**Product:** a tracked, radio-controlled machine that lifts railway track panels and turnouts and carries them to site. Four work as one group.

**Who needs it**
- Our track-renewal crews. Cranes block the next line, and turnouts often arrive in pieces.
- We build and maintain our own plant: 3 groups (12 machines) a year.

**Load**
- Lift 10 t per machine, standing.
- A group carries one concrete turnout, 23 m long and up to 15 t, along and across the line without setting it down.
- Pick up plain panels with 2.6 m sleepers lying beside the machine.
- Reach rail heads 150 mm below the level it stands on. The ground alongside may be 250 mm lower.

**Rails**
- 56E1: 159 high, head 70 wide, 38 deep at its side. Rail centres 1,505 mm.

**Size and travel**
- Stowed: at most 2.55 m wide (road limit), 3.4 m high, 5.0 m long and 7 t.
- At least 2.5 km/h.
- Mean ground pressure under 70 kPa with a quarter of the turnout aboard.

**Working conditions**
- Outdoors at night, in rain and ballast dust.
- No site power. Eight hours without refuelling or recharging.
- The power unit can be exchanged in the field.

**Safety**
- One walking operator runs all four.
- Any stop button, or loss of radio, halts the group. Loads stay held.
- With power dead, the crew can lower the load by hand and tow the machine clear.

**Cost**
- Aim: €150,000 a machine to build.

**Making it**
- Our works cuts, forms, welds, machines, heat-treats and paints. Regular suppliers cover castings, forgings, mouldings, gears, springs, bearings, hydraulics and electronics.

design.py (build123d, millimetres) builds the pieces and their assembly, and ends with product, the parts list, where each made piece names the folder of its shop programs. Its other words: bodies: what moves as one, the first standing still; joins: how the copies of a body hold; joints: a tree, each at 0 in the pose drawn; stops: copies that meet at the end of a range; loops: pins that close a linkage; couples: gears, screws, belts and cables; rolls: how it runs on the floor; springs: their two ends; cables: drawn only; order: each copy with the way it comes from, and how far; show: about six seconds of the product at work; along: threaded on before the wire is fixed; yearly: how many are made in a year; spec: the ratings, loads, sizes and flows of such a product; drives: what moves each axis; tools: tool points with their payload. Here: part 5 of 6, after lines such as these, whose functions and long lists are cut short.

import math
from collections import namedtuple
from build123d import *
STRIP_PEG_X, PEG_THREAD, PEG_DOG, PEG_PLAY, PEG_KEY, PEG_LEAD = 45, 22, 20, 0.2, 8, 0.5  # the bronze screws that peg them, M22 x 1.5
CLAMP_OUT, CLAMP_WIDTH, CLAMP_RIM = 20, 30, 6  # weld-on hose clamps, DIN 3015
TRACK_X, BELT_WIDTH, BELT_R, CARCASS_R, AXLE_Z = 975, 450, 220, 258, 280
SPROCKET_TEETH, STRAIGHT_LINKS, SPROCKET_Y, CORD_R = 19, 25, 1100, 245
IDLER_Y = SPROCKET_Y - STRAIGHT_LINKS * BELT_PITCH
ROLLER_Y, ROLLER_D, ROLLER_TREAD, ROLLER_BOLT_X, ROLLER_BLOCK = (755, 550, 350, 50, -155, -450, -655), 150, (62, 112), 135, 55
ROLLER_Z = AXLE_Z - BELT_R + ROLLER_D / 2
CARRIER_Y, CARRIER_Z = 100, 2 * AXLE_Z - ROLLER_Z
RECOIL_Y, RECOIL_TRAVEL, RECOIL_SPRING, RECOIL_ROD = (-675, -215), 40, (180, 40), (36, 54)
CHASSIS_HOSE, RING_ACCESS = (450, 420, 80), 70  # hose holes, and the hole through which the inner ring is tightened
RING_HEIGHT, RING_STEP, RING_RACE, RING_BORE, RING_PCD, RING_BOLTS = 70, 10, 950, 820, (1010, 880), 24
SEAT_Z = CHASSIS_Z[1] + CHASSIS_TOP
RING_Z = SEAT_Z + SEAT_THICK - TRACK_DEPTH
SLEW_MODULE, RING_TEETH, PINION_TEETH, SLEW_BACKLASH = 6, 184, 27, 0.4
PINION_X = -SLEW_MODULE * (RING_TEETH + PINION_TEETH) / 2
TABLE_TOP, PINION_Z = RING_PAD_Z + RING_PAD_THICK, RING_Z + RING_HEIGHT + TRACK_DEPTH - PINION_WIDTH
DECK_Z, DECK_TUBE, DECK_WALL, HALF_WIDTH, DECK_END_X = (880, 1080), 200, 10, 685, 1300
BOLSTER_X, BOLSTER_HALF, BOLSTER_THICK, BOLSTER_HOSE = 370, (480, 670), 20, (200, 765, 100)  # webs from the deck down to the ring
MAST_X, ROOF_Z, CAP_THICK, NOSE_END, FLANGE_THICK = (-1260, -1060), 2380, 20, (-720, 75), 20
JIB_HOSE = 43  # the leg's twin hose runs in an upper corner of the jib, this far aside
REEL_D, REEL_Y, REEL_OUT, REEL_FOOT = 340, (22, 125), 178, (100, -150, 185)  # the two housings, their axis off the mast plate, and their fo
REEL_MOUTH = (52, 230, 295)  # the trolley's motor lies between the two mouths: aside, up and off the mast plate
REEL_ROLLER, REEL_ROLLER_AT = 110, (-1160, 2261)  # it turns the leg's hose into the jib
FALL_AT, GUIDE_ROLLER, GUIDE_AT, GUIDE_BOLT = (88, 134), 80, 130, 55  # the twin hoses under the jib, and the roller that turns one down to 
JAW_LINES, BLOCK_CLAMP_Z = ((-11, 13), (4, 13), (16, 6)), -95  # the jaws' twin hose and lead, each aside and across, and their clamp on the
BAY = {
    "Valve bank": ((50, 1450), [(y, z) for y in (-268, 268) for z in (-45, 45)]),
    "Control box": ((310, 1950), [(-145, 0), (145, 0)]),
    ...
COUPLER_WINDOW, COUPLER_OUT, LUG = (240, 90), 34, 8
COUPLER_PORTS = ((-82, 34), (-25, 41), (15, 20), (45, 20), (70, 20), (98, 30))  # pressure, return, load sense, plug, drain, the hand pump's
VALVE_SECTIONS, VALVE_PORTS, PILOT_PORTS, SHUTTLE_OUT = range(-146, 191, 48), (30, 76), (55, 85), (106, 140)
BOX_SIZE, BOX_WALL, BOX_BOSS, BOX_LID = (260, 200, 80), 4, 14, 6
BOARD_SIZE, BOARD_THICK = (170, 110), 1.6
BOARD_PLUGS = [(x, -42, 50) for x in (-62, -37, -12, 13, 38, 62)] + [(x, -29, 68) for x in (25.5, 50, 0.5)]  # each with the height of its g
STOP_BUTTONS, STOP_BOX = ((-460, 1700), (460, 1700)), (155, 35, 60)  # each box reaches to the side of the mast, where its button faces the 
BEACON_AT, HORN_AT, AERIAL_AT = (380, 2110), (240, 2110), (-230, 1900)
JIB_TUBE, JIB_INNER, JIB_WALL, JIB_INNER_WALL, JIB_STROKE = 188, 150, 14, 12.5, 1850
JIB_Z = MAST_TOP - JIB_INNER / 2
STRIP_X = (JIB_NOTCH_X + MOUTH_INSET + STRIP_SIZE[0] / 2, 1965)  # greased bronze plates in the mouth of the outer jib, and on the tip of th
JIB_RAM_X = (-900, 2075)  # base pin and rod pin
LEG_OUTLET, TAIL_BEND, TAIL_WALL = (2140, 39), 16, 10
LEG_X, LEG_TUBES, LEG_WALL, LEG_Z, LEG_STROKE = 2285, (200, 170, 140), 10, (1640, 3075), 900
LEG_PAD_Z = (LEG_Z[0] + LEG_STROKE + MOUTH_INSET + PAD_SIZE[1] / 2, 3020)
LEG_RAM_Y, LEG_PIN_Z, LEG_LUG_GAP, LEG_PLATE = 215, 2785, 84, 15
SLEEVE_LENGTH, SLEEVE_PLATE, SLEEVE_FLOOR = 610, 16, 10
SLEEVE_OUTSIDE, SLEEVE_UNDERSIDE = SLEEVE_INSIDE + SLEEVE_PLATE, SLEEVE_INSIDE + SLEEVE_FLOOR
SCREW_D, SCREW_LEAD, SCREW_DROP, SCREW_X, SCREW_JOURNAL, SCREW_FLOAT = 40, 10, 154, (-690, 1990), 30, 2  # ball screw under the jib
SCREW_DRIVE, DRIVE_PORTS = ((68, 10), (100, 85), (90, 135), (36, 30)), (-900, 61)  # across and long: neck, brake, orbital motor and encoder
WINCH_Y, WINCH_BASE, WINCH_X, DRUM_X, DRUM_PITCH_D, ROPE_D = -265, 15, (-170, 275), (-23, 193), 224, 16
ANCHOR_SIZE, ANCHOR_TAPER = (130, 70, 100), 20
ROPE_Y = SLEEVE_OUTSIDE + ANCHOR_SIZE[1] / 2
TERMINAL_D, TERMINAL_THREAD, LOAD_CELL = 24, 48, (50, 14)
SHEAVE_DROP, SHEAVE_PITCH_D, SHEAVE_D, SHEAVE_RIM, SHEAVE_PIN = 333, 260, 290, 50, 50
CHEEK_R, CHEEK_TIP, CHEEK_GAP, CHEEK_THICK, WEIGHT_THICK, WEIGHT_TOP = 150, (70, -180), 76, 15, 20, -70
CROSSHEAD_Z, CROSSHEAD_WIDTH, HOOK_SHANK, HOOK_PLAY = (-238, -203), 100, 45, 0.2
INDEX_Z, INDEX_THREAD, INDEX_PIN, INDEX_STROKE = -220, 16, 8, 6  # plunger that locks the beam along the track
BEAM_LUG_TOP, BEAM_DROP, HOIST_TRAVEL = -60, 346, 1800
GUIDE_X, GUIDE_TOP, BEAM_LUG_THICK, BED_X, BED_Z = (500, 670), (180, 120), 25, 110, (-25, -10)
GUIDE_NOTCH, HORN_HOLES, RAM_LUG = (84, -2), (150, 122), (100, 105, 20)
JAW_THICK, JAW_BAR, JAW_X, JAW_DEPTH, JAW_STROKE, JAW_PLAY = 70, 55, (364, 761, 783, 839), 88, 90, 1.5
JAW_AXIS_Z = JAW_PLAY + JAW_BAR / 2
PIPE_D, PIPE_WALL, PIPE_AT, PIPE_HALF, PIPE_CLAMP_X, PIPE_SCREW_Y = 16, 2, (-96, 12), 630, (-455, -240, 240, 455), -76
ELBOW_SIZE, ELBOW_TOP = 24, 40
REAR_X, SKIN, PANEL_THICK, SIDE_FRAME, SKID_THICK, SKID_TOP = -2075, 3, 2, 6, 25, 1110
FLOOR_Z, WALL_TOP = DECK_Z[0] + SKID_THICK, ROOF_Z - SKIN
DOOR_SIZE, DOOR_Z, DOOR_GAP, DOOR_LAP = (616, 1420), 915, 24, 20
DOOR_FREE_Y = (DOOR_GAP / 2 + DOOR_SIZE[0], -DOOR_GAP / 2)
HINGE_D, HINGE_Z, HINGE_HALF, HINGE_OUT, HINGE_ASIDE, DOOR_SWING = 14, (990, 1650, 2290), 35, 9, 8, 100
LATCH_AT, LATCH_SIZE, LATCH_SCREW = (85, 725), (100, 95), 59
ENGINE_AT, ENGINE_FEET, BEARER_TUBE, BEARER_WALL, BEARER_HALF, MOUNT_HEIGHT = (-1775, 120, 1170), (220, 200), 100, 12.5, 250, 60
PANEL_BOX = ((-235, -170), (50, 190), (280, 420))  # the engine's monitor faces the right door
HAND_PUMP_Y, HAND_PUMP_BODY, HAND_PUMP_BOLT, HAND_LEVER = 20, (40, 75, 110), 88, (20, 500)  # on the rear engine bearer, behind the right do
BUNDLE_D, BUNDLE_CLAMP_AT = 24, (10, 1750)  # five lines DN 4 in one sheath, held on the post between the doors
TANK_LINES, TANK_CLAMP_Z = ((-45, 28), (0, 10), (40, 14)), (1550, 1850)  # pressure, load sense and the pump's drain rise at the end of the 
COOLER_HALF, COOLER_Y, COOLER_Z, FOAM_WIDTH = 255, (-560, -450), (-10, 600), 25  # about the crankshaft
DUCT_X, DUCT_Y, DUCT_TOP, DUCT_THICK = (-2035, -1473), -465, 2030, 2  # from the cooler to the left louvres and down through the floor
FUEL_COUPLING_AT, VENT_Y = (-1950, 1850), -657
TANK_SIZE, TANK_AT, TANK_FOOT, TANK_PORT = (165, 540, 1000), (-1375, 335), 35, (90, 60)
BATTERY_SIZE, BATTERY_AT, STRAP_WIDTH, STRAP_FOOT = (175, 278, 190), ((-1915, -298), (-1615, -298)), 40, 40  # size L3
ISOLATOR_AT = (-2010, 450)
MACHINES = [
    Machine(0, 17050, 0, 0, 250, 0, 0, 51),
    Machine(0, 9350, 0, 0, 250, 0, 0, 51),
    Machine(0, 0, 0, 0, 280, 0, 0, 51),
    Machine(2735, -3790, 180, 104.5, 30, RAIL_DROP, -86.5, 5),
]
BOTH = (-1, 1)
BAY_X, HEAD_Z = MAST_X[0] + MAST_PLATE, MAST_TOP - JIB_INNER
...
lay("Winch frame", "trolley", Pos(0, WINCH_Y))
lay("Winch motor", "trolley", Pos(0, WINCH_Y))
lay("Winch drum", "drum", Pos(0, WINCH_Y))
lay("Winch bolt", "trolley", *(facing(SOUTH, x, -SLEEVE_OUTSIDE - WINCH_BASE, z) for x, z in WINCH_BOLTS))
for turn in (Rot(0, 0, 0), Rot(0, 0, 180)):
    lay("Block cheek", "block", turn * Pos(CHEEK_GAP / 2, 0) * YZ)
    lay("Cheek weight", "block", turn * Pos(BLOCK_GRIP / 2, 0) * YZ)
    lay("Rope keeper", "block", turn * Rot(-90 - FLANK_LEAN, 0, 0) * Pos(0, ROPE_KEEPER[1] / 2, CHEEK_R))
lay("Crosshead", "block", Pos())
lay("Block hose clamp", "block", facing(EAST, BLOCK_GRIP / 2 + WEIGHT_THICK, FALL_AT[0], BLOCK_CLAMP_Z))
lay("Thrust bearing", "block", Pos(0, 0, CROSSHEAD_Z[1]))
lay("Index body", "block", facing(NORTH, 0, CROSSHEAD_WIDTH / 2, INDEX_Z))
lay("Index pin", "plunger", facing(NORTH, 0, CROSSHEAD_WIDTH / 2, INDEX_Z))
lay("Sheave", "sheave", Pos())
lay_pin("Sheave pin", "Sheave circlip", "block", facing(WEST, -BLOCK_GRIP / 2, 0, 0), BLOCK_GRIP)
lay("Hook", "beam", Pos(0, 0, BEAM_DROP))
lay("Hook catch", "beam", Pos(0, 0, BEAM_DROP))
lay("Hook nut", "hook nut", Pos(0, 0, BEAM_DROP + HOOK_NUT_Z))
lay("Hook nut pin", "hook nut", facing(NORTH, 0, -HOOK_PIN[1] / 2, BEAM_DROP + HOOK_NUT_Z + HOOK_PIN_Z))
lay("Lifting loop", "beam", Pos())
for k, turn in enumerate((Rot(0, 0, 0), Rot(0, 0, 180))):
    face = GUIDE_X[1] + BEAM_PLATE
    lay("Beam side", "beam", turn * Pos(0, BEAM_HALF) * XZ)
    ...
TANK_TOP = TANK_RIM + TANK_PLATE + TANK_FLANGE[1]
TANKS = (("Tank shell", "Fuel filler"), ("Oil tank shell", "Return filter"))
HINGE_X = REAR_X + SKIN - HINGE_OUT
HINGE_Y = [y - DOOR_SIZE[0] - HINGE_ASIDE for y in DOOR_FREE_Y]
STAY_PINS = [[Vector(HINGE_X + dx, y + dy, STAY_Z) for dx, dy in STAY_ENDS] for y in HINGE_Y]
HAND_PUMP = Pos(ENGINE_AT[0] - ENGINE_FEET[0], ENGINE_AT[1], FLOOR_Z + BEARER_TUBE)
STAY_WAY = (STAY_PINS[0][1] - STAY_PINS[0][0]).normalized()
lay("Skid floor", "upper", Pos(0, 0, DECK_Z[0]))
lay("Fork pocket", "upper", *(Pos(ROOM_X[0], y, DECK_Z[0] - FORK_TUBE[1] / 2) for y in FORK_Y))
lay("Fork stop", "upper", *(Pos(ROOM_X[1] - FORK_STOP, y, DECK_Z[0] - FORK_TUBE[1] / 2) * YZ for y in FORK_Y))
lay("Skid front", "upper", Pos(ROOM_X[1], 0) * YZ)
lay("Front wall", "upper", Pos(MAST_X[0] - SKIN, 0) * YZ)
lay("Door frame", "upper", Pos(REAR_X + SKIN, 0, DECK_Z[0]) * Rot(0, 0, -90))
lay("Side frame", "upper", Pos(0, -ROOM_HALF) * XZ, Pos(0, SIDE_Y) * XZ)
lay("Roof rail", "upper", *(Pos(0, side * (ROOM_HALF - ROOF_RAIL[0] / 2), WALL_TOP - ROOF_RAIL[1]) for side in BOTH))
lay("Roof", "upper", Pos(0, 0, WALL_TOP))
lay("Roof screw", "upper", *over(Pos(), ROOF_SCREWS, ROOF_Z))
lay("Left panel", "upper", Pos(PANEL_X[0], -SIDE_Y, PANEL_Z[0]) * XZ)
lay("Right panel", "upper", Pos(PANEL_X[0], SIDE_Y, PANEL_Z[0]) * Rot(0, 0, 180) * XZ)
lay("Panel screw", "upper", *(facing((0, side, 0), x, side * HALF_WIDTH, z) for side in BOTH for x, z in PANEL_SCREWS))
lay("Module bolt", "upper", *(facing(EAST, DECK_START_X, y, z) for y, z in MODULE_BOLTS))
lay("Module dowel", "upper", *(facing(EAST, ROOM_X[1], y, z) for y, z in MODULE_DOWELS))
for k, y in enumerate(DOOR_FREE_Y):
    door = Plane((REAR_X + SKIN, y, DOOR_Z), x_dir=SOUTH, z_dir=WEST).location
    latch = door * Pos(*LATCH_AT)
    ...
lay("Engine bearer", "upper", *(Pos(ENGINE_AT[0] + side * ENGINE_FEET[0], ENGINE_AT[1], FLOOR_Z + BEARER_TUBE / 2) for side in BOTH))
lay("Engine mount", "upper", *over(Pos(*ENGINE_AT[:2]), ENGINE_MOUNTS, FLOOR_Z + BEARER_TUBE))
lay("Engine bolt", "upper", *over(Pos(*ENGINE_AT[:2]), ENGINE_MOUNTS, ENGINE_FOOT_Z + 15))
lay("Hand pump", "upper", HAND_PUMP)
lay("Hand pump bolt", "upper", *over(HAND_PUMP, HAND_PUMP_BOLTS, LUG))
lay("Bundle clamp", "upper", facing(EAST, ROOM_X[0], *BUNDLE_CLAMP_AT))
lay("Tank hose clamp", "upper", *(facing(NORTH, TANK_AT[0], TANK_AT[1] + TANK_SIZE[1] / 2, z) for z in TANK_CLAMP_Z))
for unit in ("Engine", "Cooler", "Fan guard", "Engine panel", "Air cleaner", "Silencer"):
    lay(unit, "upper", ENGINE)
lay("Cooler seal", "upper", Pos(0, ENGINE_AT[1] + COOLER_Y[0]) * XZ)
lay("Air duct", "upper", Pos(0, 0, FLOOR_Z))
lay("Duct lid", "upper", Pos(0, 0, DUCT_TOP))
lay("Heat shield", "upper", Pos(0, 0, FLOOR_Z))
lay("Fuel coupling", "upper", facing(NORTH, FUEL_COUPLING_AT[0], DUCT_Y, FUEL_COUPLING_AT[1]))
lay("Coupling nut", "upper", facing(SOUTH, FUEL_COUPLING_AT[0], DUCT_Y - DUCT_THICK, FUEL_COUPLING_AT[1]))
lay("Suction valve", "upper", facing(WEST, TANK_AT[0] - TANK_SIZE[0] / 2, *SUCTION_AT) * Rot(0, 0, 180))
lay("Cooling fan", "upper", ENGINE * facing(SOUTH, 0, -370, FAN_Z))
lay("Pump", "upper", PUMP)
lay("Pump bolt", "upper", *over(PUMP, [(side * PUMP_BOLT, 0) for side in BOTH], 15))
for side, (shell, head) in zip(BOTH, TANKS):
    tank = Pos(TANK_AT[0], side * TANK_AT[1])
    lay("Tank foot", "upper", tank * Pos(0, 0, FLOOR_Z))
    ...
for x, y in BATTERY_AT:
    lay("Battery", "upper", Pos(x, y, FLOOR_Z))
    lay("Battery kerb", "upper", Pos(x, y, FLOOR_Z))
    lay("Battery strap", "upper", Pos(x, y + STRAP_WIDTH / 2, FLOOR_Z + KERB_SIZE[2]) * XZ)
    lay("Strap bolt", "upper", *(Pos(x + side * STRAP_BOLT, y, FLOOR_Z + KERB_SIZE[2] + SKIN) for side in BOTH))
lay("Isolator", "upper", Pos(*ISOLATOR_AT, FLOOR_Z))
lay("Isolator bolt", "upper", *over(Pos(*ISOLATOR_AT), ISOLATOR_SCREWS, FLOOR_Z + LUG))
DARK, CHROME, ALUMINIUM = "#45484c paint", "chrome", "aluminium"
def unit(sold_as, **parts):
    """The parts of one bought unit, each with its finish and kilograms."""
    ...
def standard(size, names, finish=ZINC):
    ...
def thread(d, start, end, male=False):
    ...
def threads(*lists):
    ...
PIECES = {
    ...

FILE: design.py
    **standard("ISO2338 12x30", "Thrust dowel", "steel"),
    **standard("ISO2338 20x50", "Module dowel", "steel"),
    **unit("concrete turnout panel with 56E1 rails", Turnout_rails=("#5a2b17 paint", 4300, {"prop": True}), Turnout_bearers=("#a9aaa6 paint", 10000, {"prop": True})),
}
PIECES["Multi-coupler"] = PIECES.pop("Multi coupler")
PIECES["Inner leg"] = {**PIECES["Inner leg"], "inside": DARK}
PIECES["Strip peg"] |= threads([thread(PEG_THREAD, (0, 0, 0), (0, 0, -JIB_INNER_WALL), male=True)])
for tube, pegs, size, wall in (("Inner jib", TIP_PEGS, JIB_INNER, JIB_INNER_WALL), ("Outer jib", MOUTH_PEGS, JIB_TUBE, JIB_WALL)):
    PIECES[tube] |= threads([thread(PEG_THREAD, middle + way * size / 2, middle + way * (size / 2 - wall)) for middle, way in pegs])


# ================================================================ how one machine is joined, moves, is piped and goes together
def rounded(vector):
    return [round(v, 4) + 0 for v in vector]


class Plan:
    """Names, points and directions of one machine of the group, as the product states them."""

    def __init__(self, index):
        self.index, self.machine = index, MACHINES[index]

    def all(self, *pieces, share=(0, 1)):
        """The machine's copies of those pieces, or one of so many equal shares of them."""
        names = []
        for piece in pieces:
            count = len(LAYOUT[piece])
            names += [f"{piece}-{self.index * count + k + 1}" for k in range(count * share[0] // share[1], count * (share[0] + 1) // share[1])]
        return names

    def one(self, piece, k=0):
        return self.all(piece)[k]

    def name(self, thing):
        return "load" if thing == "upper" else f"unit {self.index + 1} {thing}"

    def point(self, body, *xyz):
        return rounded((frame_of(self.machine, body) * Pos(*xyz)).position)

    def way(self, body, direction):
        return rounded(Vector(self.point(body, *(1000 * v for v in direction))) / 1000 - Vector(self.point(body, 0, 0, 0)) / 1000)

    def bodies(self):
        found = {}
        for piece, laid in LAYOUT.items():
            for copy, (body, _) in zip(self.all(piece), laid):
                found.setdefault(self.name(FIXED_TO.get(body, body)), []).append(copy)
        return found

    # ------------------------------------------------------------ joins; all welds are MAG fillets
    def joins(self):
        def pair(a, b, how="weld"):
            a, b = self.all(a), self.all(b)
            count = max(len(a), len(b))
            return [[a[k * len(a) // count], b[k * len(b) // count], how] for k in range(count)]

        welds = {
            "Roller plate": "Outer side plate, Motor side plate, Frame end",
            "Frame top": "Outer side plate, Motor side plate, Frame end",
            "Reaction plate": "Roller plate, Outer side plate, Motor side plate, Frame top",
            "Motor side plate": "Guard band, Guard pillar, Drive rib",
            "Chassis top": "Chassis web, Hose web, Chassis rib, Ring seat",
            "Deck post": "Turntable, Deck beam",
            "Bolster web": "Turntable, Ring pad",
            "Ring pad": "Turntable",
            "Deck beam": "Deck cap, Module flange, Mast post",
            "Mast post": "Head plate, Mast cap, Mast plate, Jib gusset",
            "Inner jib": "Head plate, Mast cap, Jib gusset",
            "Head plate": "Mast cap, Jib gusset",
            "Mast plate": "Mast cap, Jib gusset",
            "Outer leg": "Outer jib, Leg lug",
            "Outer jib": "Jib tail",
            "Middle leg": "Leg collar",
            "Inner leg": "Foot sole, Foot cheek",
            "Trolley winch side": "Trolley top, Trolley bottom",
            "Trolley anchor side": "Trolley top, Trolley bottom, Rope anchor",
            "Trolley bottom": "Block stop",
            "Block cheek": "Crosshead, Cheek weight",
            "Lifting lug": "Lifting loop",
            "Outer jaw guide": "Anvil, Handle, Jaw cover",
            "Inner jaw guide": "Jaw cover",
            "Jaw cover": "Guide gusset",
            "Beam side": "Beam boss",
            "Ram bed": "Ram lug",
            "Jaw": "Jaw cap",
            "Skid floor": "Fork pocket, Skid front, Side frame, Engine bearer, Battery kerb, Door frame, Air duct, Heat shield",
            "Fork pocket": "Fork stop",
            "Air duct": "Duct lid, Heat shield",
            "Side frame": "Skid front, Front wall, Door frame, Roof rail",
            "Door frame": "Hinge pin, Stay bracket, Bundle clamp",
            "Door": "Hinge socket, Stay lug",
            "Oil tank shell": "Suction valve, Tank hose clamp",
            "Tank back": "Tank foot, Tank top, Tank baffle",
            "Tank top": "Tank flange",
        }
        across = {"Motor side plate": "Chassis web, Hose web", "Deck beam": "Cross member, Bolster web", "Beam side": "Inner jaw guide, Outer jaw guide, Ram bed, Lifting lug", "Block cheek": "Rope keeper"}
        joins = [join for a, others in welds.items() for b in others.split(", ") for join in pair(a, b)]
        joins += [[a, b, "weld"] for piece, others in across.items() for a in self.all(piece) for b in self.all(*others.split(", "))]
        joins += [[rib, self.one("Hose web", 1), "weld"] for rib in self.all("Drive rib")] + [[self.one("Air duct"), self.one("Side frame"), "weld"]]
        joins += [[web, self.one("Chassis sole", k), "weld"] for k, piece in enumerate(WEBS) for web in self.all(piece)] + [[self.one("Block hose clamp"), self.one("Cheek weight"), "weld"]]
        joins += [[gusset, self.one("Beam side", k % 2), "weld"] for k, gusset in enumerate(self.all("Guide gusset"))]
        joins += [[self.one(shell), self.one(plate, k), "weld"] for k, (shell, _) in enumerate(TANKS) for plate in ("Tank foot", "Tank baffle", "Tank back", "Tank top")]
        for piece, hosts in (("Slide pad", ("Middle leg", "Inner leg")), ("Thrust dowel", ("Jib tail", "Outer jib"))):
            joins += [[copy, self.one(host), "press"] for k, host in enumerate(hosts) for copy in self.all(piece, share=(k, len(hosts)))]
        joins += pair("Union bush", "Union barrel", "press") + pair("Terminal pin", "Rope terminal", "press") + pair("Cooler seal", "Cooler", "glue")
        joins += pair("Hose grommet", "Outer jib", "snap") + pair("Web grommet", "Hose web", "snap")
        joins += pair("Module dowel", "Skid front", "press") + pair("Pipe clamp", "Beam pipe", "clamp") + pair("Pipe elbow", "Beam pipe", "clamp")
        pins = [*self.all("Jib base pin", "Jib rod pin"), *(self.one(pin, k) for k in range(2) for pin in ("Leg top pin", "Foot pin")), *self.all("Jaw pin")]
        joins += [[clip, pin, "snap"] for clip, pin in zip(self.all("Pin circlip"), pins)]
        joins += pair("Sheave circlip", "Sheave pin", "snap") + pair("Pinion circlip", "Slew shaft", "snap")
        joins += pair("Lifting loop", "Hook", "linked") + pair("Hook nut pin", "Hook nut", "press")
        joins += pair("Hook catch", "Hook", "clamp")  # it is pinned to the neck, and springs shut
        return joins

    # ------------------------------------------------------------ joints
    def joint(self, name, kind, on, moves, at, axis, frame=None, **more):
        frame = frame or on
        return {"name": self.name(name), "type": kind, "on": self.name(on), "moves": self.name(moves), "at": self.point(frame, *at), "axis": self.way(frame, axis), **more}

    def trolley_range(self):
        return [SCREW_X[0] + SLEEVE_LENGTH / 2 - self.machine.trolley, SCREW_X[1] - SLEEVE_LENGTH / 2 - self.machine.trolley]

    def joints(self):
        m, joint = self.machine, self.joint
        slew = m.jib - m.heading
        off_the_rails = {self.name("jaw 1"): JAW_STROKE - m.jaws, self.name("jaw 2"): JAW_STROKE - m.jaws, self.name("winch"): winch_turn(-m.drop + 10)}
        lift_first = {"after": off_the_rails} if m.drop else {}  # a beam that grips the rails lets go of them first
        locked = {**lift_first.get("after", {}), self.name("hook swivel"): math.copysign(90, m.swivel) - m.swivel}
        joints = [
            # Under a load the free-slew valve opens and the tracks run against each other, turning beneath it as stated here; without one the drive turns the jib
            joint("slew", "hinge", "upper", "chassis", (0, 0, RING_Z + RING_HEIGHT / 2), DOWN, range=[-180 - slew, 180 - slew]),
            joint("slew pinion", "hinge", "upper", "pinion", (PINION_X, 0, TABLE_TOP), UP),
            joint("telescope", "slide", "upper", "jib", (STRIP_X[1], 0, JIB_Z), EAST, range=[0, JIB_STROKE], **lift_first),
            joint("leg", "slide", "jib", "middle leg", (LEG_X, 0, LEG_PAD_Z[0]), DOWN, range=[0, LEG_STROKE]),
            joint("foot", "slide", "middle leg", "foot", (LEG_X, 0, LEG_PAD_Z[0]), DOWN, range=[0, LEG_STROKE]),
            joint("trolley", "slide", "jib", "trolley", (m.trolley, 0, JIB_Z), EAST, range=self.trolley_range(), after={**locked, self.name("plunger"): INDEX_STROKE}),
            joint("lead screw", "hinge", "jib", "lead screw", (SUPPORT_X[0], 0, JIB_Z - SCREW_DROP), EAST),
            joint("winch", "hinge", "trolley", "drum", (sum(DRUM_X) / 2, WINCH_Y, 0), WEST, range=[-m.drop / HOIST_RATIO, (HOIST_TRAVEL - m.drop) / HOIST_RATIO]),
            # The block hangs on two falls, one to each side of this point
            joint("hoist", "cord", "trolley", "block", (0, 0, -SLEEVE_UNDERSIDE), DOWN, range=[-m.drop, HOIST_TRAVEL - m.drop]),
            joint("sheave", "hinge", "block", "sheave", (0, 0, 0), EAST),
            joint("hook swivel", "hinge", "block", "beam", (0, 0, sum(CROSSHEAD_Z) / 2), UP, **lift_first),  # its hose limits it to half a turn each way
            joint("plunger", "slide", "block", "plunger", (0, CROSSHEAD_WIDTH / 2, INDEX_Z), SOUTH, range=[0, INDEX_STROKE], after=locked, holds_by=self.all("Index body", "Index pin")),
        ]
        for k in range(2):
            jaw, door, latch, stay, rod = (f"{body} {k + 1}" for body in ("jaw", "door", "latch", "stay", "stay rod"))
            joints += [
                joint(jaw, "slide", "beam", jaw, (GUIDE_X[1], 0, JAW_AXIS_Z), EAST, jaw, range=[-m.jaws, JAW_STROKE - m.jaws]),
                joint(door, "hinge", "upper", door, (HINGE_X, HINGE_Y[k], HINGE_Z[1]), UP, range=[0, DOOR_SWING], after={self.name(latch): 90}, holds_by=[self.one("Stay tube", k), self.one("Stay rod", k)]),
                joint(stay, "hinge", "upper", stay, STAY_PINS[k][0], UP),
                joint(rod, "slide", stay, rod, STAY_PINS[k][0] + STAY_WAY * 50, STAY_WAY),
                joint(latch, "hinge", door, latch, (REAR_X + 20, DOOR_FREE_Y[k] - LATCH_AT[0], DOOR_Z + LATCH_AT[1]), WEST, range=[0, 90], holds_by=[self.one("Latch dish", k), self.one("Latch cam", k)]),
            ]
        for hand, side in SIDES.items():
            x = side * TRACK_X
            joints += [
                joint(f"{hand} track", "hinge", "chassis", f"{hand} sprocket", (x, SPROCKET_Y, AXLE_Z), WEST),
                joint(f"{hand} recoil", "slide", "chassis", f"{hand} idler yoke", (x, IDLER_Y, AXLE_Z), NORTH, range=[0, RECOIL_TRAVEL]),
                joint(f"{hand} idler", "hinge", f"{hand} idler yoke", f"{hand} idler", (x, IDLER_Y, AXLE_Z), WEST),
                joint(f"{hand} carrier roller", "hinge", "chassis", f"{hand} carrier roller", (x, CARRIER_Y, CARRIER_Z), WEST),
                *(joint(f"{hand} roller {k + 1}", "hinge", "chassis", f"{hand} roller {k + 1}", (x, y, ROLLER_Z), WEST) for k, y in enumerate(ROLLER_Y)),
            ]
        return joints

    def loops(self):
        return [{"between": [self.name(f"stay rod {k + 1}"), self.name(f"door {k + 1}")], "at": self.point("upper", *pin), "axis": list(UP)} for k, (_, pin) in enumerate(STAY_PINS)]

    def stops(self):
        m, one = self.machine, self.one
        ends = [
            ("telescope", (0, JIB_STROKE), one("Jib ram rod"), one("Jib ram barrel")),
            ("leg", (0, LEG_STROKE), one("Leg ram stage"), one("Leg ram barrel")),
            ("foot", (0, LEG_STROKE), one("Leg ram rod"), one("Leg ram stage")),
            ("trolley", self.trolley_range()[:1], one("Liner keeper", 0), one("Trolley motor")),
            ("trolley", self.trolley_range()[1:], one("Liner keeper", 1), one("Screw end bearing")),
            ("plunger", (0, INDEX_STROKE), one("Index pin"), one("Index body")),
        ]
        for k, hand in enumerate(SIDES):
            ends += [
                (f"jaw {k + 1}", (-m.jaws, JAW_STROKE - m.jaws), one("Jaw ram rod", k), one("Jaw ram barrel", k)),
                (f"{hand} recoil", (0, RECOIL_TRAVEL), one("Idler yoke", k), one("Track adjuster", k)),
                (f"door {k + 1}", (0,), one("Door", k), one("Door frame")),
                (f"door {k + 1}", (DOOR_SWING,), one("Stay rod", k), one("Stay tube", k)),
            ]
        return [{"joint": self.name(joint), "at": at, "between": [a, b]} for joint, values, a, b in ends for at in values]

    def couples(self):
        name, one = self.name, self.one
        belted = lambda k: [("idler", one("Idler", k)), ("carrier roller", one("Carrier roller", k)), *((f"roller {i + 1}", roller) for i, roller in enumerate(self.all("Track roller", share=(k, 2))))]
        return [
            {"follows": name("slew pinion"), "drive": name("slew"), "ratio": RING_TEETH / PINION_TEETH, "between": [one("Slew pinion"), one("Geared ring")]},
            {"follows": name("lead screw"), "drive": name("trolley"), "ratio": -360 / SCREW_LEAD, "between": [one("Lead screw"), one("Lead nut")], "unit": True},
            {"follows": name("hoist"), "drive": name("winch"), "ratio": HOIST_RATIO, "drum": one("Winch drum")},
            *({"follows": name(f"{hand} {joint}"), "drive": name(f"{hand} track"), "between": [wheel, one("Sprocket", k)], "belt": one("Track belt", k)}
              for k, hand in enumerate(SIDES) for joint, wheel in belted(k)),
        ]

    def springs(self):
        return [{"copy": self.one("Recoil spring", k), "from": [self.name("chassis"), self.point("chassis", side * TRACK_X, RECOIL_Y[1], AXLE_Z)],
                 "to": [self.name(f"{hand} idler yoke"), self.point("chassis", side * TRACK_X, RECOIL_Y[0], AXLE_Z)]} for k, (hand, side) in enumerate(SIDES.items())]

    def drives(self):
        def drive(joint, fixed, moving, rated, peak, speed, k=0):
            return {"joint": self.name(joint), "by": [self.one(fixed, k), self.one(moving, k)], "rated": rated, "peak": peak, "speed": speed, "brake": True}

        # Rated at 200 bar, peak at 250 bar. Leg and foot are rated for both rams together, of which one is named
        # The brake of a ram is its load-holding valve
        # The tracks give their torque in low range, up to 120 degrees a second, and their speed in high range, on 95 L/min, with up to 4200 N m.
        # Near these torques the pump's power limiter slows them by up to a sixth.
        # The trolley's section is relieved at 140 bar, where its motor gives 88 N m.
        # The winch has a motor of the same size: it is rated at 140 bar, and relieved at its peak, 175 bar.
        return [
            *(drive(f"{hand} track", "Travel motor", "Travel hub", 7000, 8750, 190, k) for k, hand in enumerate(SIDES)),
            drive("slew", "Slew gearbox", "Slew shaft", 13000, 16000, 6),
            drive("telescope", "Jib ram barrel", "Jib ram rod", 37000, 46000, 100),
            drive("leg", "Leg ram barrel", "Leg ram stage", 154000, 192000, 80),
            drive("foot", "Leg ram stage", "Leg ram rod", 98000, 123000, 80),
            drive("trolley", "Trolley motor", "Lead screw", 40000, 50000, 60),
            drive("winch", "Winch motor", "Winch drum", 6000, 7500, 41),
            *(drive(f"jaw {k + 1}", "Jaw ram barrel", "Jaw ram rod", 27000, 33000, 30, k) for k in range(2)),
        ]

    # ------------------------------------------------------------ hoses, leads and rope
    def run(self, d, *route, finish="black rubber"):
        """A hose along straight runs and bends of 3.2 diameters. A name in the route is the body that the following corners ride on."""
        corners, body = [], "upper"
        for step in route:
            if isinstance(step, str):
                body = step
            else:
                corners.append((self.name(body), Vector(self.point(body, *step))))
        ways = [(b[1] - a[1]).normalized() for a, b in zip(corners, corners[1:])]
        through = [(*corners[0], ways[0])]
        for (body, corner), before, after in zip(corners[1:], ways, ways[1:]):
            lead = 3.2 * d * math.tan(math.radians(before.get_angle(after)) / 2)
            through += [(body, corner, before)] if lead < 0.5 else [(body, corner - before * lead, before), (body, corner + after * lead, after)]
        through.append((*corners[-1], ways[-1]))
        return {"d": d, "finish": finish, "through": [[body, rounded(at), rounded(way)] for body, at, way in through]}

    def loop(self, d, body, *points, finish="black rubber"):
        """A hose that curves freely through its points."""
        near = [(Vector(points[max(k - 1, 0)]), Vector(points[min(k + 1, len(points) - 1)])) for k in range(len(points))]
        return {"d": d, "finish": finish, "through": [[self.name(body), self.point(body, *p), self.way(body, (b - a).normalized())] for p, (a, b) in zip(points, near)]}

    def rope(self):
        """Compacted rope of grade 2160, which breaks at 247 kN: 4.9 times the 50 kN in each fall."""
        r = SHEAVE_PITCH_D / 2
        route = [("trolley", (0, WINCH_Y + DRUM_PITCH_D / 2, 0), DOWN), ("block", (0, -r, 0), DOWN)]
        route += [("block", (0, -r * math.cos(a), -r * math.sin(a)), (0, math.sin(a), -math.cos(a))) for a in (math.pi * k / 4 for k in range(1, 5))]
        route.append(("trolley", (0, ROPE_Y, -ANCHOR_SIZE[2] / 2 - 55), UP))
        return {"d": ROPE_D, "finish": "zinc steel", "through": [[self.name(body), self.point(body, *p), self.way(body, way)] for body, p, way in route]}

    def module_lines(self):
        run = self.run
        (ex, ey, ez), (tank_x, tank_y), (iso_x, iso_y) = ENGINE_AT, TANK_AT, ISOLATOR_AT
        (coupler_y, coupler_z), _ = BAY["Multi-coupler"]
        (p_y, t_y, ls_y, plug_y, drain_y, bundle_y), wall = (coupler_y + y for y, _ in COUPLER_PORTS), MAST_X[0]
        (minus_x, battery_y), (plus_x, _) = BATTERY_AT
        post_y, post_z, core_y = battery_y - 115, FLOOR_Z + BATTERY_SIZE[2] + 18, ey + sum(COOLER_Y) / 2
        fill_x, fill_z = FUEL_COUPLING_AT
        (p_x, ls_x, drain_x), rise_y, head_z = (tank_x + x for x, _ in TANK_LINES), tank_y + TANK_SIZE[1] / 2 + CLAMP_OUT, TANK_TOP + 50
        hand, bundle = HAND_PUMP.position + (0, HAND_PUMP_Y, HAND_PUMP_BODY[2]), (ROOM_X[0] + CLAMP_OUT, BUNDLE_CLAMP_AT[0])
        panel_y = ey + PANEL_BOX[1][1]
        return [
            # oil: suction DN 50, pressure DN 19, return DN 25 through the cooler, load sense, the pump's drain and that of the motors.
            # The pump's three hoses leave it under the tail pipe, and rise in clamps on the tanks' side of the bulkhead.
            run(62, (tank_x - TANK_SIZE[0] / 2 - 85, *SUCTION_AT), (ex + 60, *SUCTION_AT)),
            run(28, (ex, 470, ez + 75), (ex, 470, 1400), (-1600, rise_y, 1400), (p_x, rise_y, 1400), (p_x, rise_y, 2130), (p_x, p_y, 2130), (wall, p_y, coupler_z + 20)),
            run(35, (wall, t_y, coupler_z - 10), (-1500, t_y, coupler_z - 10), (-1680, core_y, coupler_z - 10), (-1680, core_y, CORE_Z[1])),
            run(35, (-1860, core_y, CORE_Z[1]), (-1860, core_y, 2250), (tank_x, tank_y, 2250), (tank_x, tank_y, TANK_TOP + 110)),
            run(10, (ex, 570, ez + 120), (ex, 570, 1340), (-1650, rise_y, 1340), (ls_x, rise_y, 1340), (ls_x, rise_y, 2135), (-1330, tank_y, 2135), (-1330, ls_y, 2135), (wall, ls_y, 2100)),
            run(14, (ex + 55, 590, ez + 30), (-1650, 590, ez + 30), (-1560, rise_y, ez + 30), (drain_x, rise_y, ez + 30), (drain_x, rise_y, head_z), (drain_x, 480, head_z), (tank_x, 420, head_z), (tank_x, tank_y + 45, head_z)),
            run(14, (wall, drain_y, coupler_z - 20), (tank_x, drain_y, coupler_z - 20), (tank_x, 0, coupler_z - 20), (tank_x, 150, head_z), (tank_x, tank_y - 45, head_z)),
            # the hand pump's suction, and its five lines in one sheath
            run(14, (-1495, SUCTION_AT[0], SUCTION_AT[1] - 38), (-1495, SUCTION_AT[0], 922), (-1570, SUCTION_AT[0], 922), (-1640, 405, 922), (-1930, 405, 922), (-1930, 405, 1040), (-1930, 300, 1040), (-1970, 250, 1040), (-1970, hand.Y + HAND_PUMP_BODY[1], 1040)),
            run(BUNDLE_D, (hand.X - 20, hand.Y - 55, hand.Z), (hand.X - 20, hand.Y - 55, 1200), (*bundle, 1400), (*bundle, coupler_z + 15), (-1400, bundle_y, coupler_z + 15), (wall, bundle_y, coupler_z + 15)),
            # fuel: feed and return, which come down well clear of the silencer, filling hose, and the vent, which ends under the floor
            *(run(10, (tank_x + dx, 45 - tank_y, TANK_TOP + z), (tank_x + dx, y, TANK_TOP + z), (-1505, y, TANK_TOP + z), (-1505, y, ez + 240 + z), (-1505, y + 115, ez + 240 + z), (ex + 110, y + 115, ez + 240 + z))
              for dx, y, z in ((-8, -250, 40), (8, -230, 55))),
            run(25, (fill_x + 25, DUCT_Y + 30, fill_z), (-1680, DUCT_Y + 30, fill_z), (-1560, -tank_y - 40, TANK_TOP + 45), (-1480, -tank_y, TANK_TOP + 45), (tank_x - 45, -tank_y, TANK_TOP + 45)),
            run(12, (tank_x, -tank_y - 45, TANK_TOP + 45), (tank_x, VENT_Y, TANK_TOP + 45), (tank_x, VENT_Y, DECK_Z[0])),
            # batteries in series, earth, isolator, starter, feed to the machine
            run(10, (minus_x + 55, post_y, post_z), (minus_x + 55, post_y, post_z + 33), (plus_x - 55, post_y, post_z + 33), (plus_x - 55, post_y, post_z)),
            run(10, (minus_x - 55, post_y, post_z), (minus_x - 55, post_y, post_z + 33), (minus_x - 55, -30, post_z + 33), (ex - 143, -30, post_z + 33)),
            run(10, (plus_x + 55, post_y, post_z), (plus_x + 55, post_y, post_z + 33), (-1488, -300, post_z + 33), (-1488, -100, post_z + 33), (-1488, iso_y, 950), (iso_x + 35, iso_y, 950), finish="red plastic"),
            run(10, (iso_x + 20, iso_y - 40, 960), (iso_x + 20, iso_y - 73, 960), (-1965, iso_y - 73, ez + 60), (-1965, ey + 160, ez + 60), finish="red plastic"),
            run(10, (iso_x, iso_y + 40, 960), (iso_x, iso_y + 95, 960), (iso_x, iso_y + 95, 2200), (-1360, plug_y, 2200), (-1360, plug_y, coupler_z), (wall, plug_y, coupler_z)),
            # the monitor: the engine's harness, the sensors of both tanks, and CAN with the run and start relays to the plug
            run(8, (ex - 110, ey + 110, ez + 220), (ex - 200, ey + 110, ez + 220), (ex - 200, ey + 110, ez + PANEL_BOX[2][0])),
            run(5, (tank_x - 45, tank_y, head_z + 17), (-1960, panel_y + 30, head_z + 17), (-1960, panel_y + 30, 1560), (-1960, panel_y, 1560)),
            run(5, (tank_x - 32, 32 - tank_y, head_z + 7), (-1500, -230, head_z + 40), (-1975, panel_y + 45, head_z + 40), (-1975, panel_y + 45, 1530), (-1975, panel_y, 1530)),
            run(8, (-1992, panel_y, 1560), (-1992, panel_y + 30, 1560), (-1992, panel_y + 30, coupler_z - 25), (-1400, plug_y, coupler_z - 25), (wall, plug_y, coupler_z - 25)),
        ]

    def drive_lines(self):
        """The twin hose of each drive, with the lead of its sensors. Those from the reel are kept taut by its springs."""
        run, loop = self.run, self.loop
        (bank_y, bank_z), _ = BAY["Valve bank"]
        (coupler_y, coupler_z), _ = BAY["Multi-coupler"]
        p_y, t_y, ls_y, _, drain_y, bundle_y = (coupler_y + y for y, _ in COUPLER_PORTS)
        line_x, line_z, port_z, port_x = BAY_X + COUPLER_OUT, coupler_z - 60, bank_z + 85, [BAY_X + z for z in VALVE_PORTS]
        winch, leg, telescope, trolley, jaws, slew, *tracks = (bank_y + y for y in VALVE_SECTIONS)
        reel_z, (roller_x, roller_z) = BAY["Hose reel"][0][1], REEL_ROLLER_AT
        (fall_y, fall_z), valve_z, ram_y, clamp_x = FALL_AT, JAW_AXIS_Z + 66, LEG_RAM_Y + 63, BLOCK_GRIP / 2 + WEIGHT_THICK + CLAMP_OUT
        reel_x, shuttle_x, (drain_x, pilot_x), end_z = BAY_X + REEL_MOUTH[2], BAY_X + sum(SHUTTLE_OUT) / 2, (BAY_X + z for z in PILOT_PORTS), bank_z - 65

        def to_leg(d, aside, above, port):
            x, z, inside, outlet = roller_x - REEL_ROLLER / 2 - above, roller_z + REEL_ROLLER / 2 + above, -JIB_HOSE - aside, LEG_OUTLET[0] + aside
            y, end = (ram_y, LEG_X - 80) if aside else (ram_y - 14, LEG_X - 32)
            return run(d, (x, inside, reel_z + REEL_FOOT[2]), (x, inside, z), (MAST_X[1] + 100, inside, z), "jib", (outlet, inside, z), (outlet, y, z), (outlet, y, LEG_PIN_Z + port), (end, y, LEG_PIN_Z + port))

        def to_trolley_motor(d, up):
            x, y = DRIVE_PORTS
            return run(d, (reel_x, y, JIB_Z - SCREW_DROP + up), "jib", (x, y, JIB_Z - SCREW_DROP + up))

        def to_beam(taut, aside, skip=1):
            """A line goes on from the block in a slack bight. Each point has its share of the swivel, and draws in as the beam turns."""
            swivel = self.machine.swivel
            bight = ((0, 0, (clamp_x, fall_y + aside, BEAM_DROP + BLOCK_CLAMP_Z)), (0.1, 0.1, (95, 135 + aside, 160 + aside)), (0.45, 0.35, (150, 290, 95 + aside)),
                     (0.8, 0.35, (265, 255, 75 + aside)), (1, 0, (250, 80, 70 + aside)), (1, 0, (250, 24, 70 + aside)))
            points = [Vector(x * (1 - draw * abs(swivel) / 90), y * (1 - draw * abs(swivel) / 90), z).rotate(Axis.Z, (share - 1) * swivel) for share, draw, (x, y, z) in bight]
            return {**taut, "through": taut["through"] + loop(taut["d"], "beam", *map(tuple, points))["through"][skip:]}

        def to_jaws(aside, d):
            """The reel pulls only on the clamp of the block."""
            x, y = GUIDE_AT + GUIDE_ROLLER / 2 + 6.5, fall_y + aside
            return to_beam(run(d, (reel_x, y, JIB_Z - fall_z), "trolley", (x, y, -fall_z), (x, y, -230), "block", (clamp_x, y, BLOCK_CLAMP_Z + 55), (clamp_x, y, BLOCK_CLAMP_Z - CLAMP_WIDTH / 2)), aside)

        def to_union(k, j):
            x, down, top, y, z = port_x[j], (400, 375)[k], (1632, 1605)[k], BOLSTER_HOSE[0] - 12 * BOTH[k], BOLSTER_HOSE[1] + 12 * BOTH[j]
            return run(21, (x, tracks[k], port_z), (x, tracks[k], top), (x, down, top), (x, down, z), (-950, down, z), (-560, y, z), (-14 * BOTH[k], y, z), (-14 * BOTH[k], 85, z))

        def from_end_plate(d, x, y, z, *route):
            """A pilot line or a drain."""
            return run(d, (x, y, end_z), (x, y, z), *((*point, z) for point in route))

        def to_track(side, d, aside, drop=0):
            x, z = side * (CHASSIS_HOSE[0] - aside), CHASSIS_HOSE[1] + drop
            return run(d, "chassis", (side * (25 + drop), 1.2 * aside, SEAT_Z), (side * (25 + drop), 1.2 * aside, z), (x, 300 + 0.6 * aside, z), (x, 800 + aside, z), (side * (735 - aside), 800 + aside, AXLE_Z + drop), (side * (735 - aside), SPROCKET_Y - math.sqrt(100**2 - drop**2), AXLE_Z + drop))

        cell_z = (ANCHOR_SIZE[2] + LOAD_CELL[1]) / 2
        return [
            # mast bay: pressure through the filter, return, load sense, drain, the hand pump's lines, and from the valve bank to the reel
            run(28, (line_x, p_y, line_z), (line_x, p_y, 1930)),
            run(28, (BAY_X + 75, -354, 1890), (BAY_X + 75, -262, 1890), (BAY_X + 75, -262, 1740), (BAY_X + 75, -175, 1600), (BAY_X + 75, -175, bank_z + 70)),
            run(35, (line_x, t_y, line_z), (line_x, t_y, bank_z), (line_x, bank_y - 250, bank_z)),
            run(10, (line_x, ls_y, line_z), (line_x, ls_y, 1700), (line_x, -140, 1580), (line_x, -140, bank_z + 70)),
            run(14, (line_x, drain_y, line_z), (line_x, drain_y, 1730), (BAY_X + 75, -275, 1620), (BAY_X + 75, -275, bank_z + 45), (BAY_X + 75, bank_y - 250, bank_z + 45)),
            run(BUNDLE_D, (line_x, bundle_y, line_z), (line_x, bundle_y, 1900), (shuttle_x, -170, 1760), (shuttle_x, -70, 1620), (shuttle_x, -70, bank_z + 62)),
            *(run(d, (x, y, port_z), (x, y, reel_z + REEL_FOOT[1])) for d, y in ((15, winch), (16, leg), (13, trolley), (13, jaws)) for x in port_x),
            # jib: telescope, the right leg ram and from it the left, trolley motor, winch, jaws
            *(run(13, (x, telescope, port_z), (x, telescope, JIB_Z - 10 * side), (JIB_RAM_X[0] - 90, telescope, JIB_Z - 10 * side)) for side, x in zip(BOTH, port_x)),
            run(6, (BAY_X + 55, REEL_Y[0], reel_z), (BAY_X + 55, 0, reel_z), (BAY_X + 55, 14, JIB_Z), (JIB_RAM_X[0] - 90, 14, JIB_Z)),
            to_leg(16, -8, 8, -240), to_leg(16, 8, 8, -355), to_leg(6, 0, 21, -300),
            *(run(d, "jib", (LEG_X + x, ram_y, LEG_PIN_Z + z), (LEG_X + 125, ram_y, LEG_PIN_Z + z), (LEG_X + 125, -ram_y, LEG_PIN_Z + z), (LEG_X + x, -ram_y, LEG_PIN_Z + z)) for d, x, z in ((13, 80, -240), (13, 80, -355), (6, 32, -340))),
            to_trolley_motor(13, 13), to_trolley_motor(13, 0), to_trolley_motor(6, -12),
            *(run(d, (reel_x, aside - fall_y, JIB_Z - fall_z), "trolley", (70, aside - fall_y, -fall_z)) for d, aside in ((15, 7.5), (15, -7.5), (6, -19))),
            *(run(15, "trolley", (140, y, -138), (x, y, -138), (x, WINCH_Y - 50, -138), (x, WINCH_Y - 50, -28)) for x, y in ((290, -80), (268, -100))),
            run(6, "trolley", (LOAD_CELL[0] / 2, ROPE_Y, cell_z), (70, ROPE_Y, cell_z), (70, 129, 129), (70, -125, 129), (70, -125, 85)),
            *(to_jaws(*line) for line in JAW_LINES),
            # beam: the lead of the plunger, pilot line and lead from ram to ram, and from each end of each pipe a riser and a hose to the ram
            to_beam(run(5, "block", (11, CROSSHEAD_WIDTH / 2 + 20, INDEX_Z), (28, CROSSHEAD_WIDTH / 2 + 20, INDEX_Z), (28, 150, INDEX_Z), (50, 180, INDEX_Z)), 23, skip=2),
            *(loop(14, "beam", (10 * s - 230, -24, 78), (10 * s - 230, -55, 80), (-150, 10 * s - 100, 72), (-40, 10 * s - 120, 60), (110, 10 * s - 140, 50), (320 - 3 * s, 10 * s - 115, 95),
                   (405 - 6 * s, 6 * s - 45, 195 - 5 * s), (320 - 3 * s, 70 - 6 * s, 265 - 7 * s), (225 + 6 * s, 60 - 8 * s, 200), (218 + 10 * s, 8, 125), (218 + 10 * s, 8, valve_z)) for s in BOTH),
            *(run(14, "beam", (end * PIPE_HALF, y, ELBOW_TOP), (end * PIPE_HALF, y, z), (end * PIPE_HALF, 0, z), (end * 440, 0, z), finish="stainless steel") for y, z in zip((PIPE_AT[0], -PIPE_AT[0]), HORN_HOLES) for end in BOTH),
            *(run(14, "beam", (end * 440, 0, HORN_HOLES[0]), (end * 380, 0, HORN_HOLES[0]), (end * 310, -16, 80), (end * 280, -16, 80)) for end in BOTH),
            *(run(14, "beam", (end * 440, 0, HORN_HOLES[1]), (end * 400, 0, HORN_HOLES[1]), (end * 335, 0, 110), (end * 335, 0, JAW_AXIS_Z + 32)) for end in BOTH),
            # slew, with the pilot line that lifts its brake for free slew, and its drain
            *(run(14, (x, slew, port_z), (x, slew, 1660), (x, 465, 1660), (x, 465, z), (-580, 465, z), (-580, 40, z)) for x, z in zip(port_x, (975, 1015))),
            from_end_plate(10, pilot_x, 272, 945, (-580, 272), (-580, 40)), from_end_plate(14, drain_x, 272, 895, (PINION_X, 272), (PINION_X, 72)),
            # tracks, on each side of the rotary union: four work lines, and on its fifth and sixth way the motors' case drain and the pilot line of high range
            *(to_union(k, j) for k in range(2) for j in range(2)),
            *(from_end_plate(d, x, 292, BOLSTER_HOSE[1] + up, (-950, 292), (-560, BOLSTER_HOSE[0]), (0, BOLSTER_HOSE[0]), (0, 85)) for d, x, up in ((14, drain_x, -36), (10, pilot_x, 36))),
            *(line for side in BOTH for line in (to_track(side, 21, -12), to_track(side, 21, 12), to_track(side, 14, -6, 22), to_track(side, 10, 8, 22), to_track(side, 6, 0, -20))),
        ]

    def leads(self):
        run, wall, stem = self.run, BAY_X + 12, COVER_X - 14
        (box_y, box_z), _ = BAY["Control box"]
        (coupler_y, coupler_z), _ = BAY["Multi-coupler"]
        (level_y, level_z), (radio_y, radio_z) = BAY["Inclinometer"][0], BAY["Radio receiver"][0]
        plug_y, reel_z = coupler_y + COUPLER_PORTS[3][0], BAY["Hose reel"][0][1] + REEL_FOOT[1]

        def from_board(plug, down_to, aside=0):
            x, y, gland = BOARD_PLUGS[plug - 1]
            x += aside
            return (BAY_X + BOX_WALL + BOX_BOSS + BOARD_THICK, box_y + x, box_z + y), (BAY_X + gland, box_y + x, box_z + y), (BAY_X + gland, box_y + x, down_to)

        return [
            # supply with the module's bus, the engine's relays, valve bus, and the sensor bus through reel, inclinometer and receiver, to the filter's sensor and the slip ring of the union
            run(6, *from_board(1, 1785), (wall, 200, 1785), (wall, plug_y, 1785), (BAY_X + COUPLER_OUT, plug_y, 1900), (BAY_X + COUPLER_OUT, plug_y, coupler_z - 60)),
            run(6, *from_board(9, 1745), (wall, 200, 1770), (wall, plug_y - 8, 1770), (BAY_X + COUPLER_OUT - 6, plug_y - 4, 1900), (BAY_X + COUPLER_OUT - 6, plug_y - 4, coupler_z - 60)),
            run(6, *from_board(2, 1760), (wall, 348, 1700), (wall, 348, 1225), (BAY_X + 30, 240, 1225), (BAY_X + 30, 240, 1270)),
            run(6, *from_board(3, 1800), (BAY_X + 90, 280, 1775), (BAY_X + 53, 115, 1750), (BAY_X + 53, 115, reel_z)),
            run(6, (BAY_X + 53, -115, reel_z), (BAY_X + 53, -115, 1700), (BAY_X + 150, -150, 1620), (BAY_X + 150, level_y, level_z + 80), (BAY_X + 20, level_y, level_z + 80), (BAY_X + 20, level_y, level_z + 45)),
            run(6, (BAY_X + 20, level_y - 10, level_z - 30), (BAY_X + 20, level_y - 10, 1110), (BAY_X + 28, radio_y + 20, 1110), (BAY_X + 28, radio_y + 20, radio_z - 92)),
            run(4, (BAY_X + 55, radio_y - 45, radio_z + 40), (BAY_X + 120, radio_y - 45, radio_z + 40), (BAY_X + 120, -410, 1890), (BAY_X + 96, -410, 1890)),
            run(6, (BAY_X + 20, level_y + 10, level_z - 30), (BAY_X + 20, level_y + 10, 1000), (-1100, -BOLSTER_HOSE[0], BOLSTER_HOSE[1]), (-100, -BOLSTER_HOSE[0], BOLSTER_HOSE[1]), (0, -130, 870), (0, -30, 870)),
            # the stop chain: two buttons and the receiver's relays
            run(6, *from_board(4, 1745), (BAY_X + 150, 280, 1745), (BAY_X + 150, -380, 1745), (BAY_X + 150, *STOP_BUTTONS[0]), (stem, *STOP_BUTTONS[0]), finish="yellow plastic"),
            run(6, *from_board(5, 1760), (BAY_X + 110, *STOP_BUTTONS[1]), (stem, *STOP_BUTTONS[1]), finish="yellow plastic"),
            run(6, *from_board(7, 1725), (BAY_X + 110, 325, 1690), (BAY_X + 110, 325, 1095), (BAY_X + 110, radio_y - 20, 1095), (BAY_X + 28, radio_y - 20, 1095), (BAY_X + 28, radio_y - 20, radio_z - 92), finish="yellow plastic"),
            # beacon and horn, aerial, the free-slew valve, and the winch's limit switch by way of the reel
            run(6, *from_board(6, 1800), (BAY_X + 135, 380, 1800), (BAY_X + 135, *BEACON_AT), (stem, *BEACON_AT)),
            run(6, (stem, BEACON_AT[0] - 7, BEACON_AT[1]), (BAY_X + 150, BEACON_AT[0] - 7, BEACON_AT[1]), (BAY_X + 150, *HORN_AT), (stem, *HORN_AT)),
            run(5, (BAY_X + 55, radio_y, radio_z + 40), (BAY_X + 135, radio_y, radio_z + 40), (BAY_X + 135, *AERIAL_AT), (stem, *AERIAL_AT)),
            run(4, *from_board(8, 1715, 2), (BAY_X + 125, 345, 1680), (BAY_X + 125, 345, 995), (-565, 100, 995), (-565, 40, 995)),
            run(4, *from_board(8, 1815, -2), (BAY_X + 112, 330, 1790), (BAY_X + 92, 72, 1765), (BAY_X + 92, 72, reel_z)),
        ]

    def cables(self):
        return [self.rope(), *self.module_lines(), *self.drive_lines(), *self.leads()]
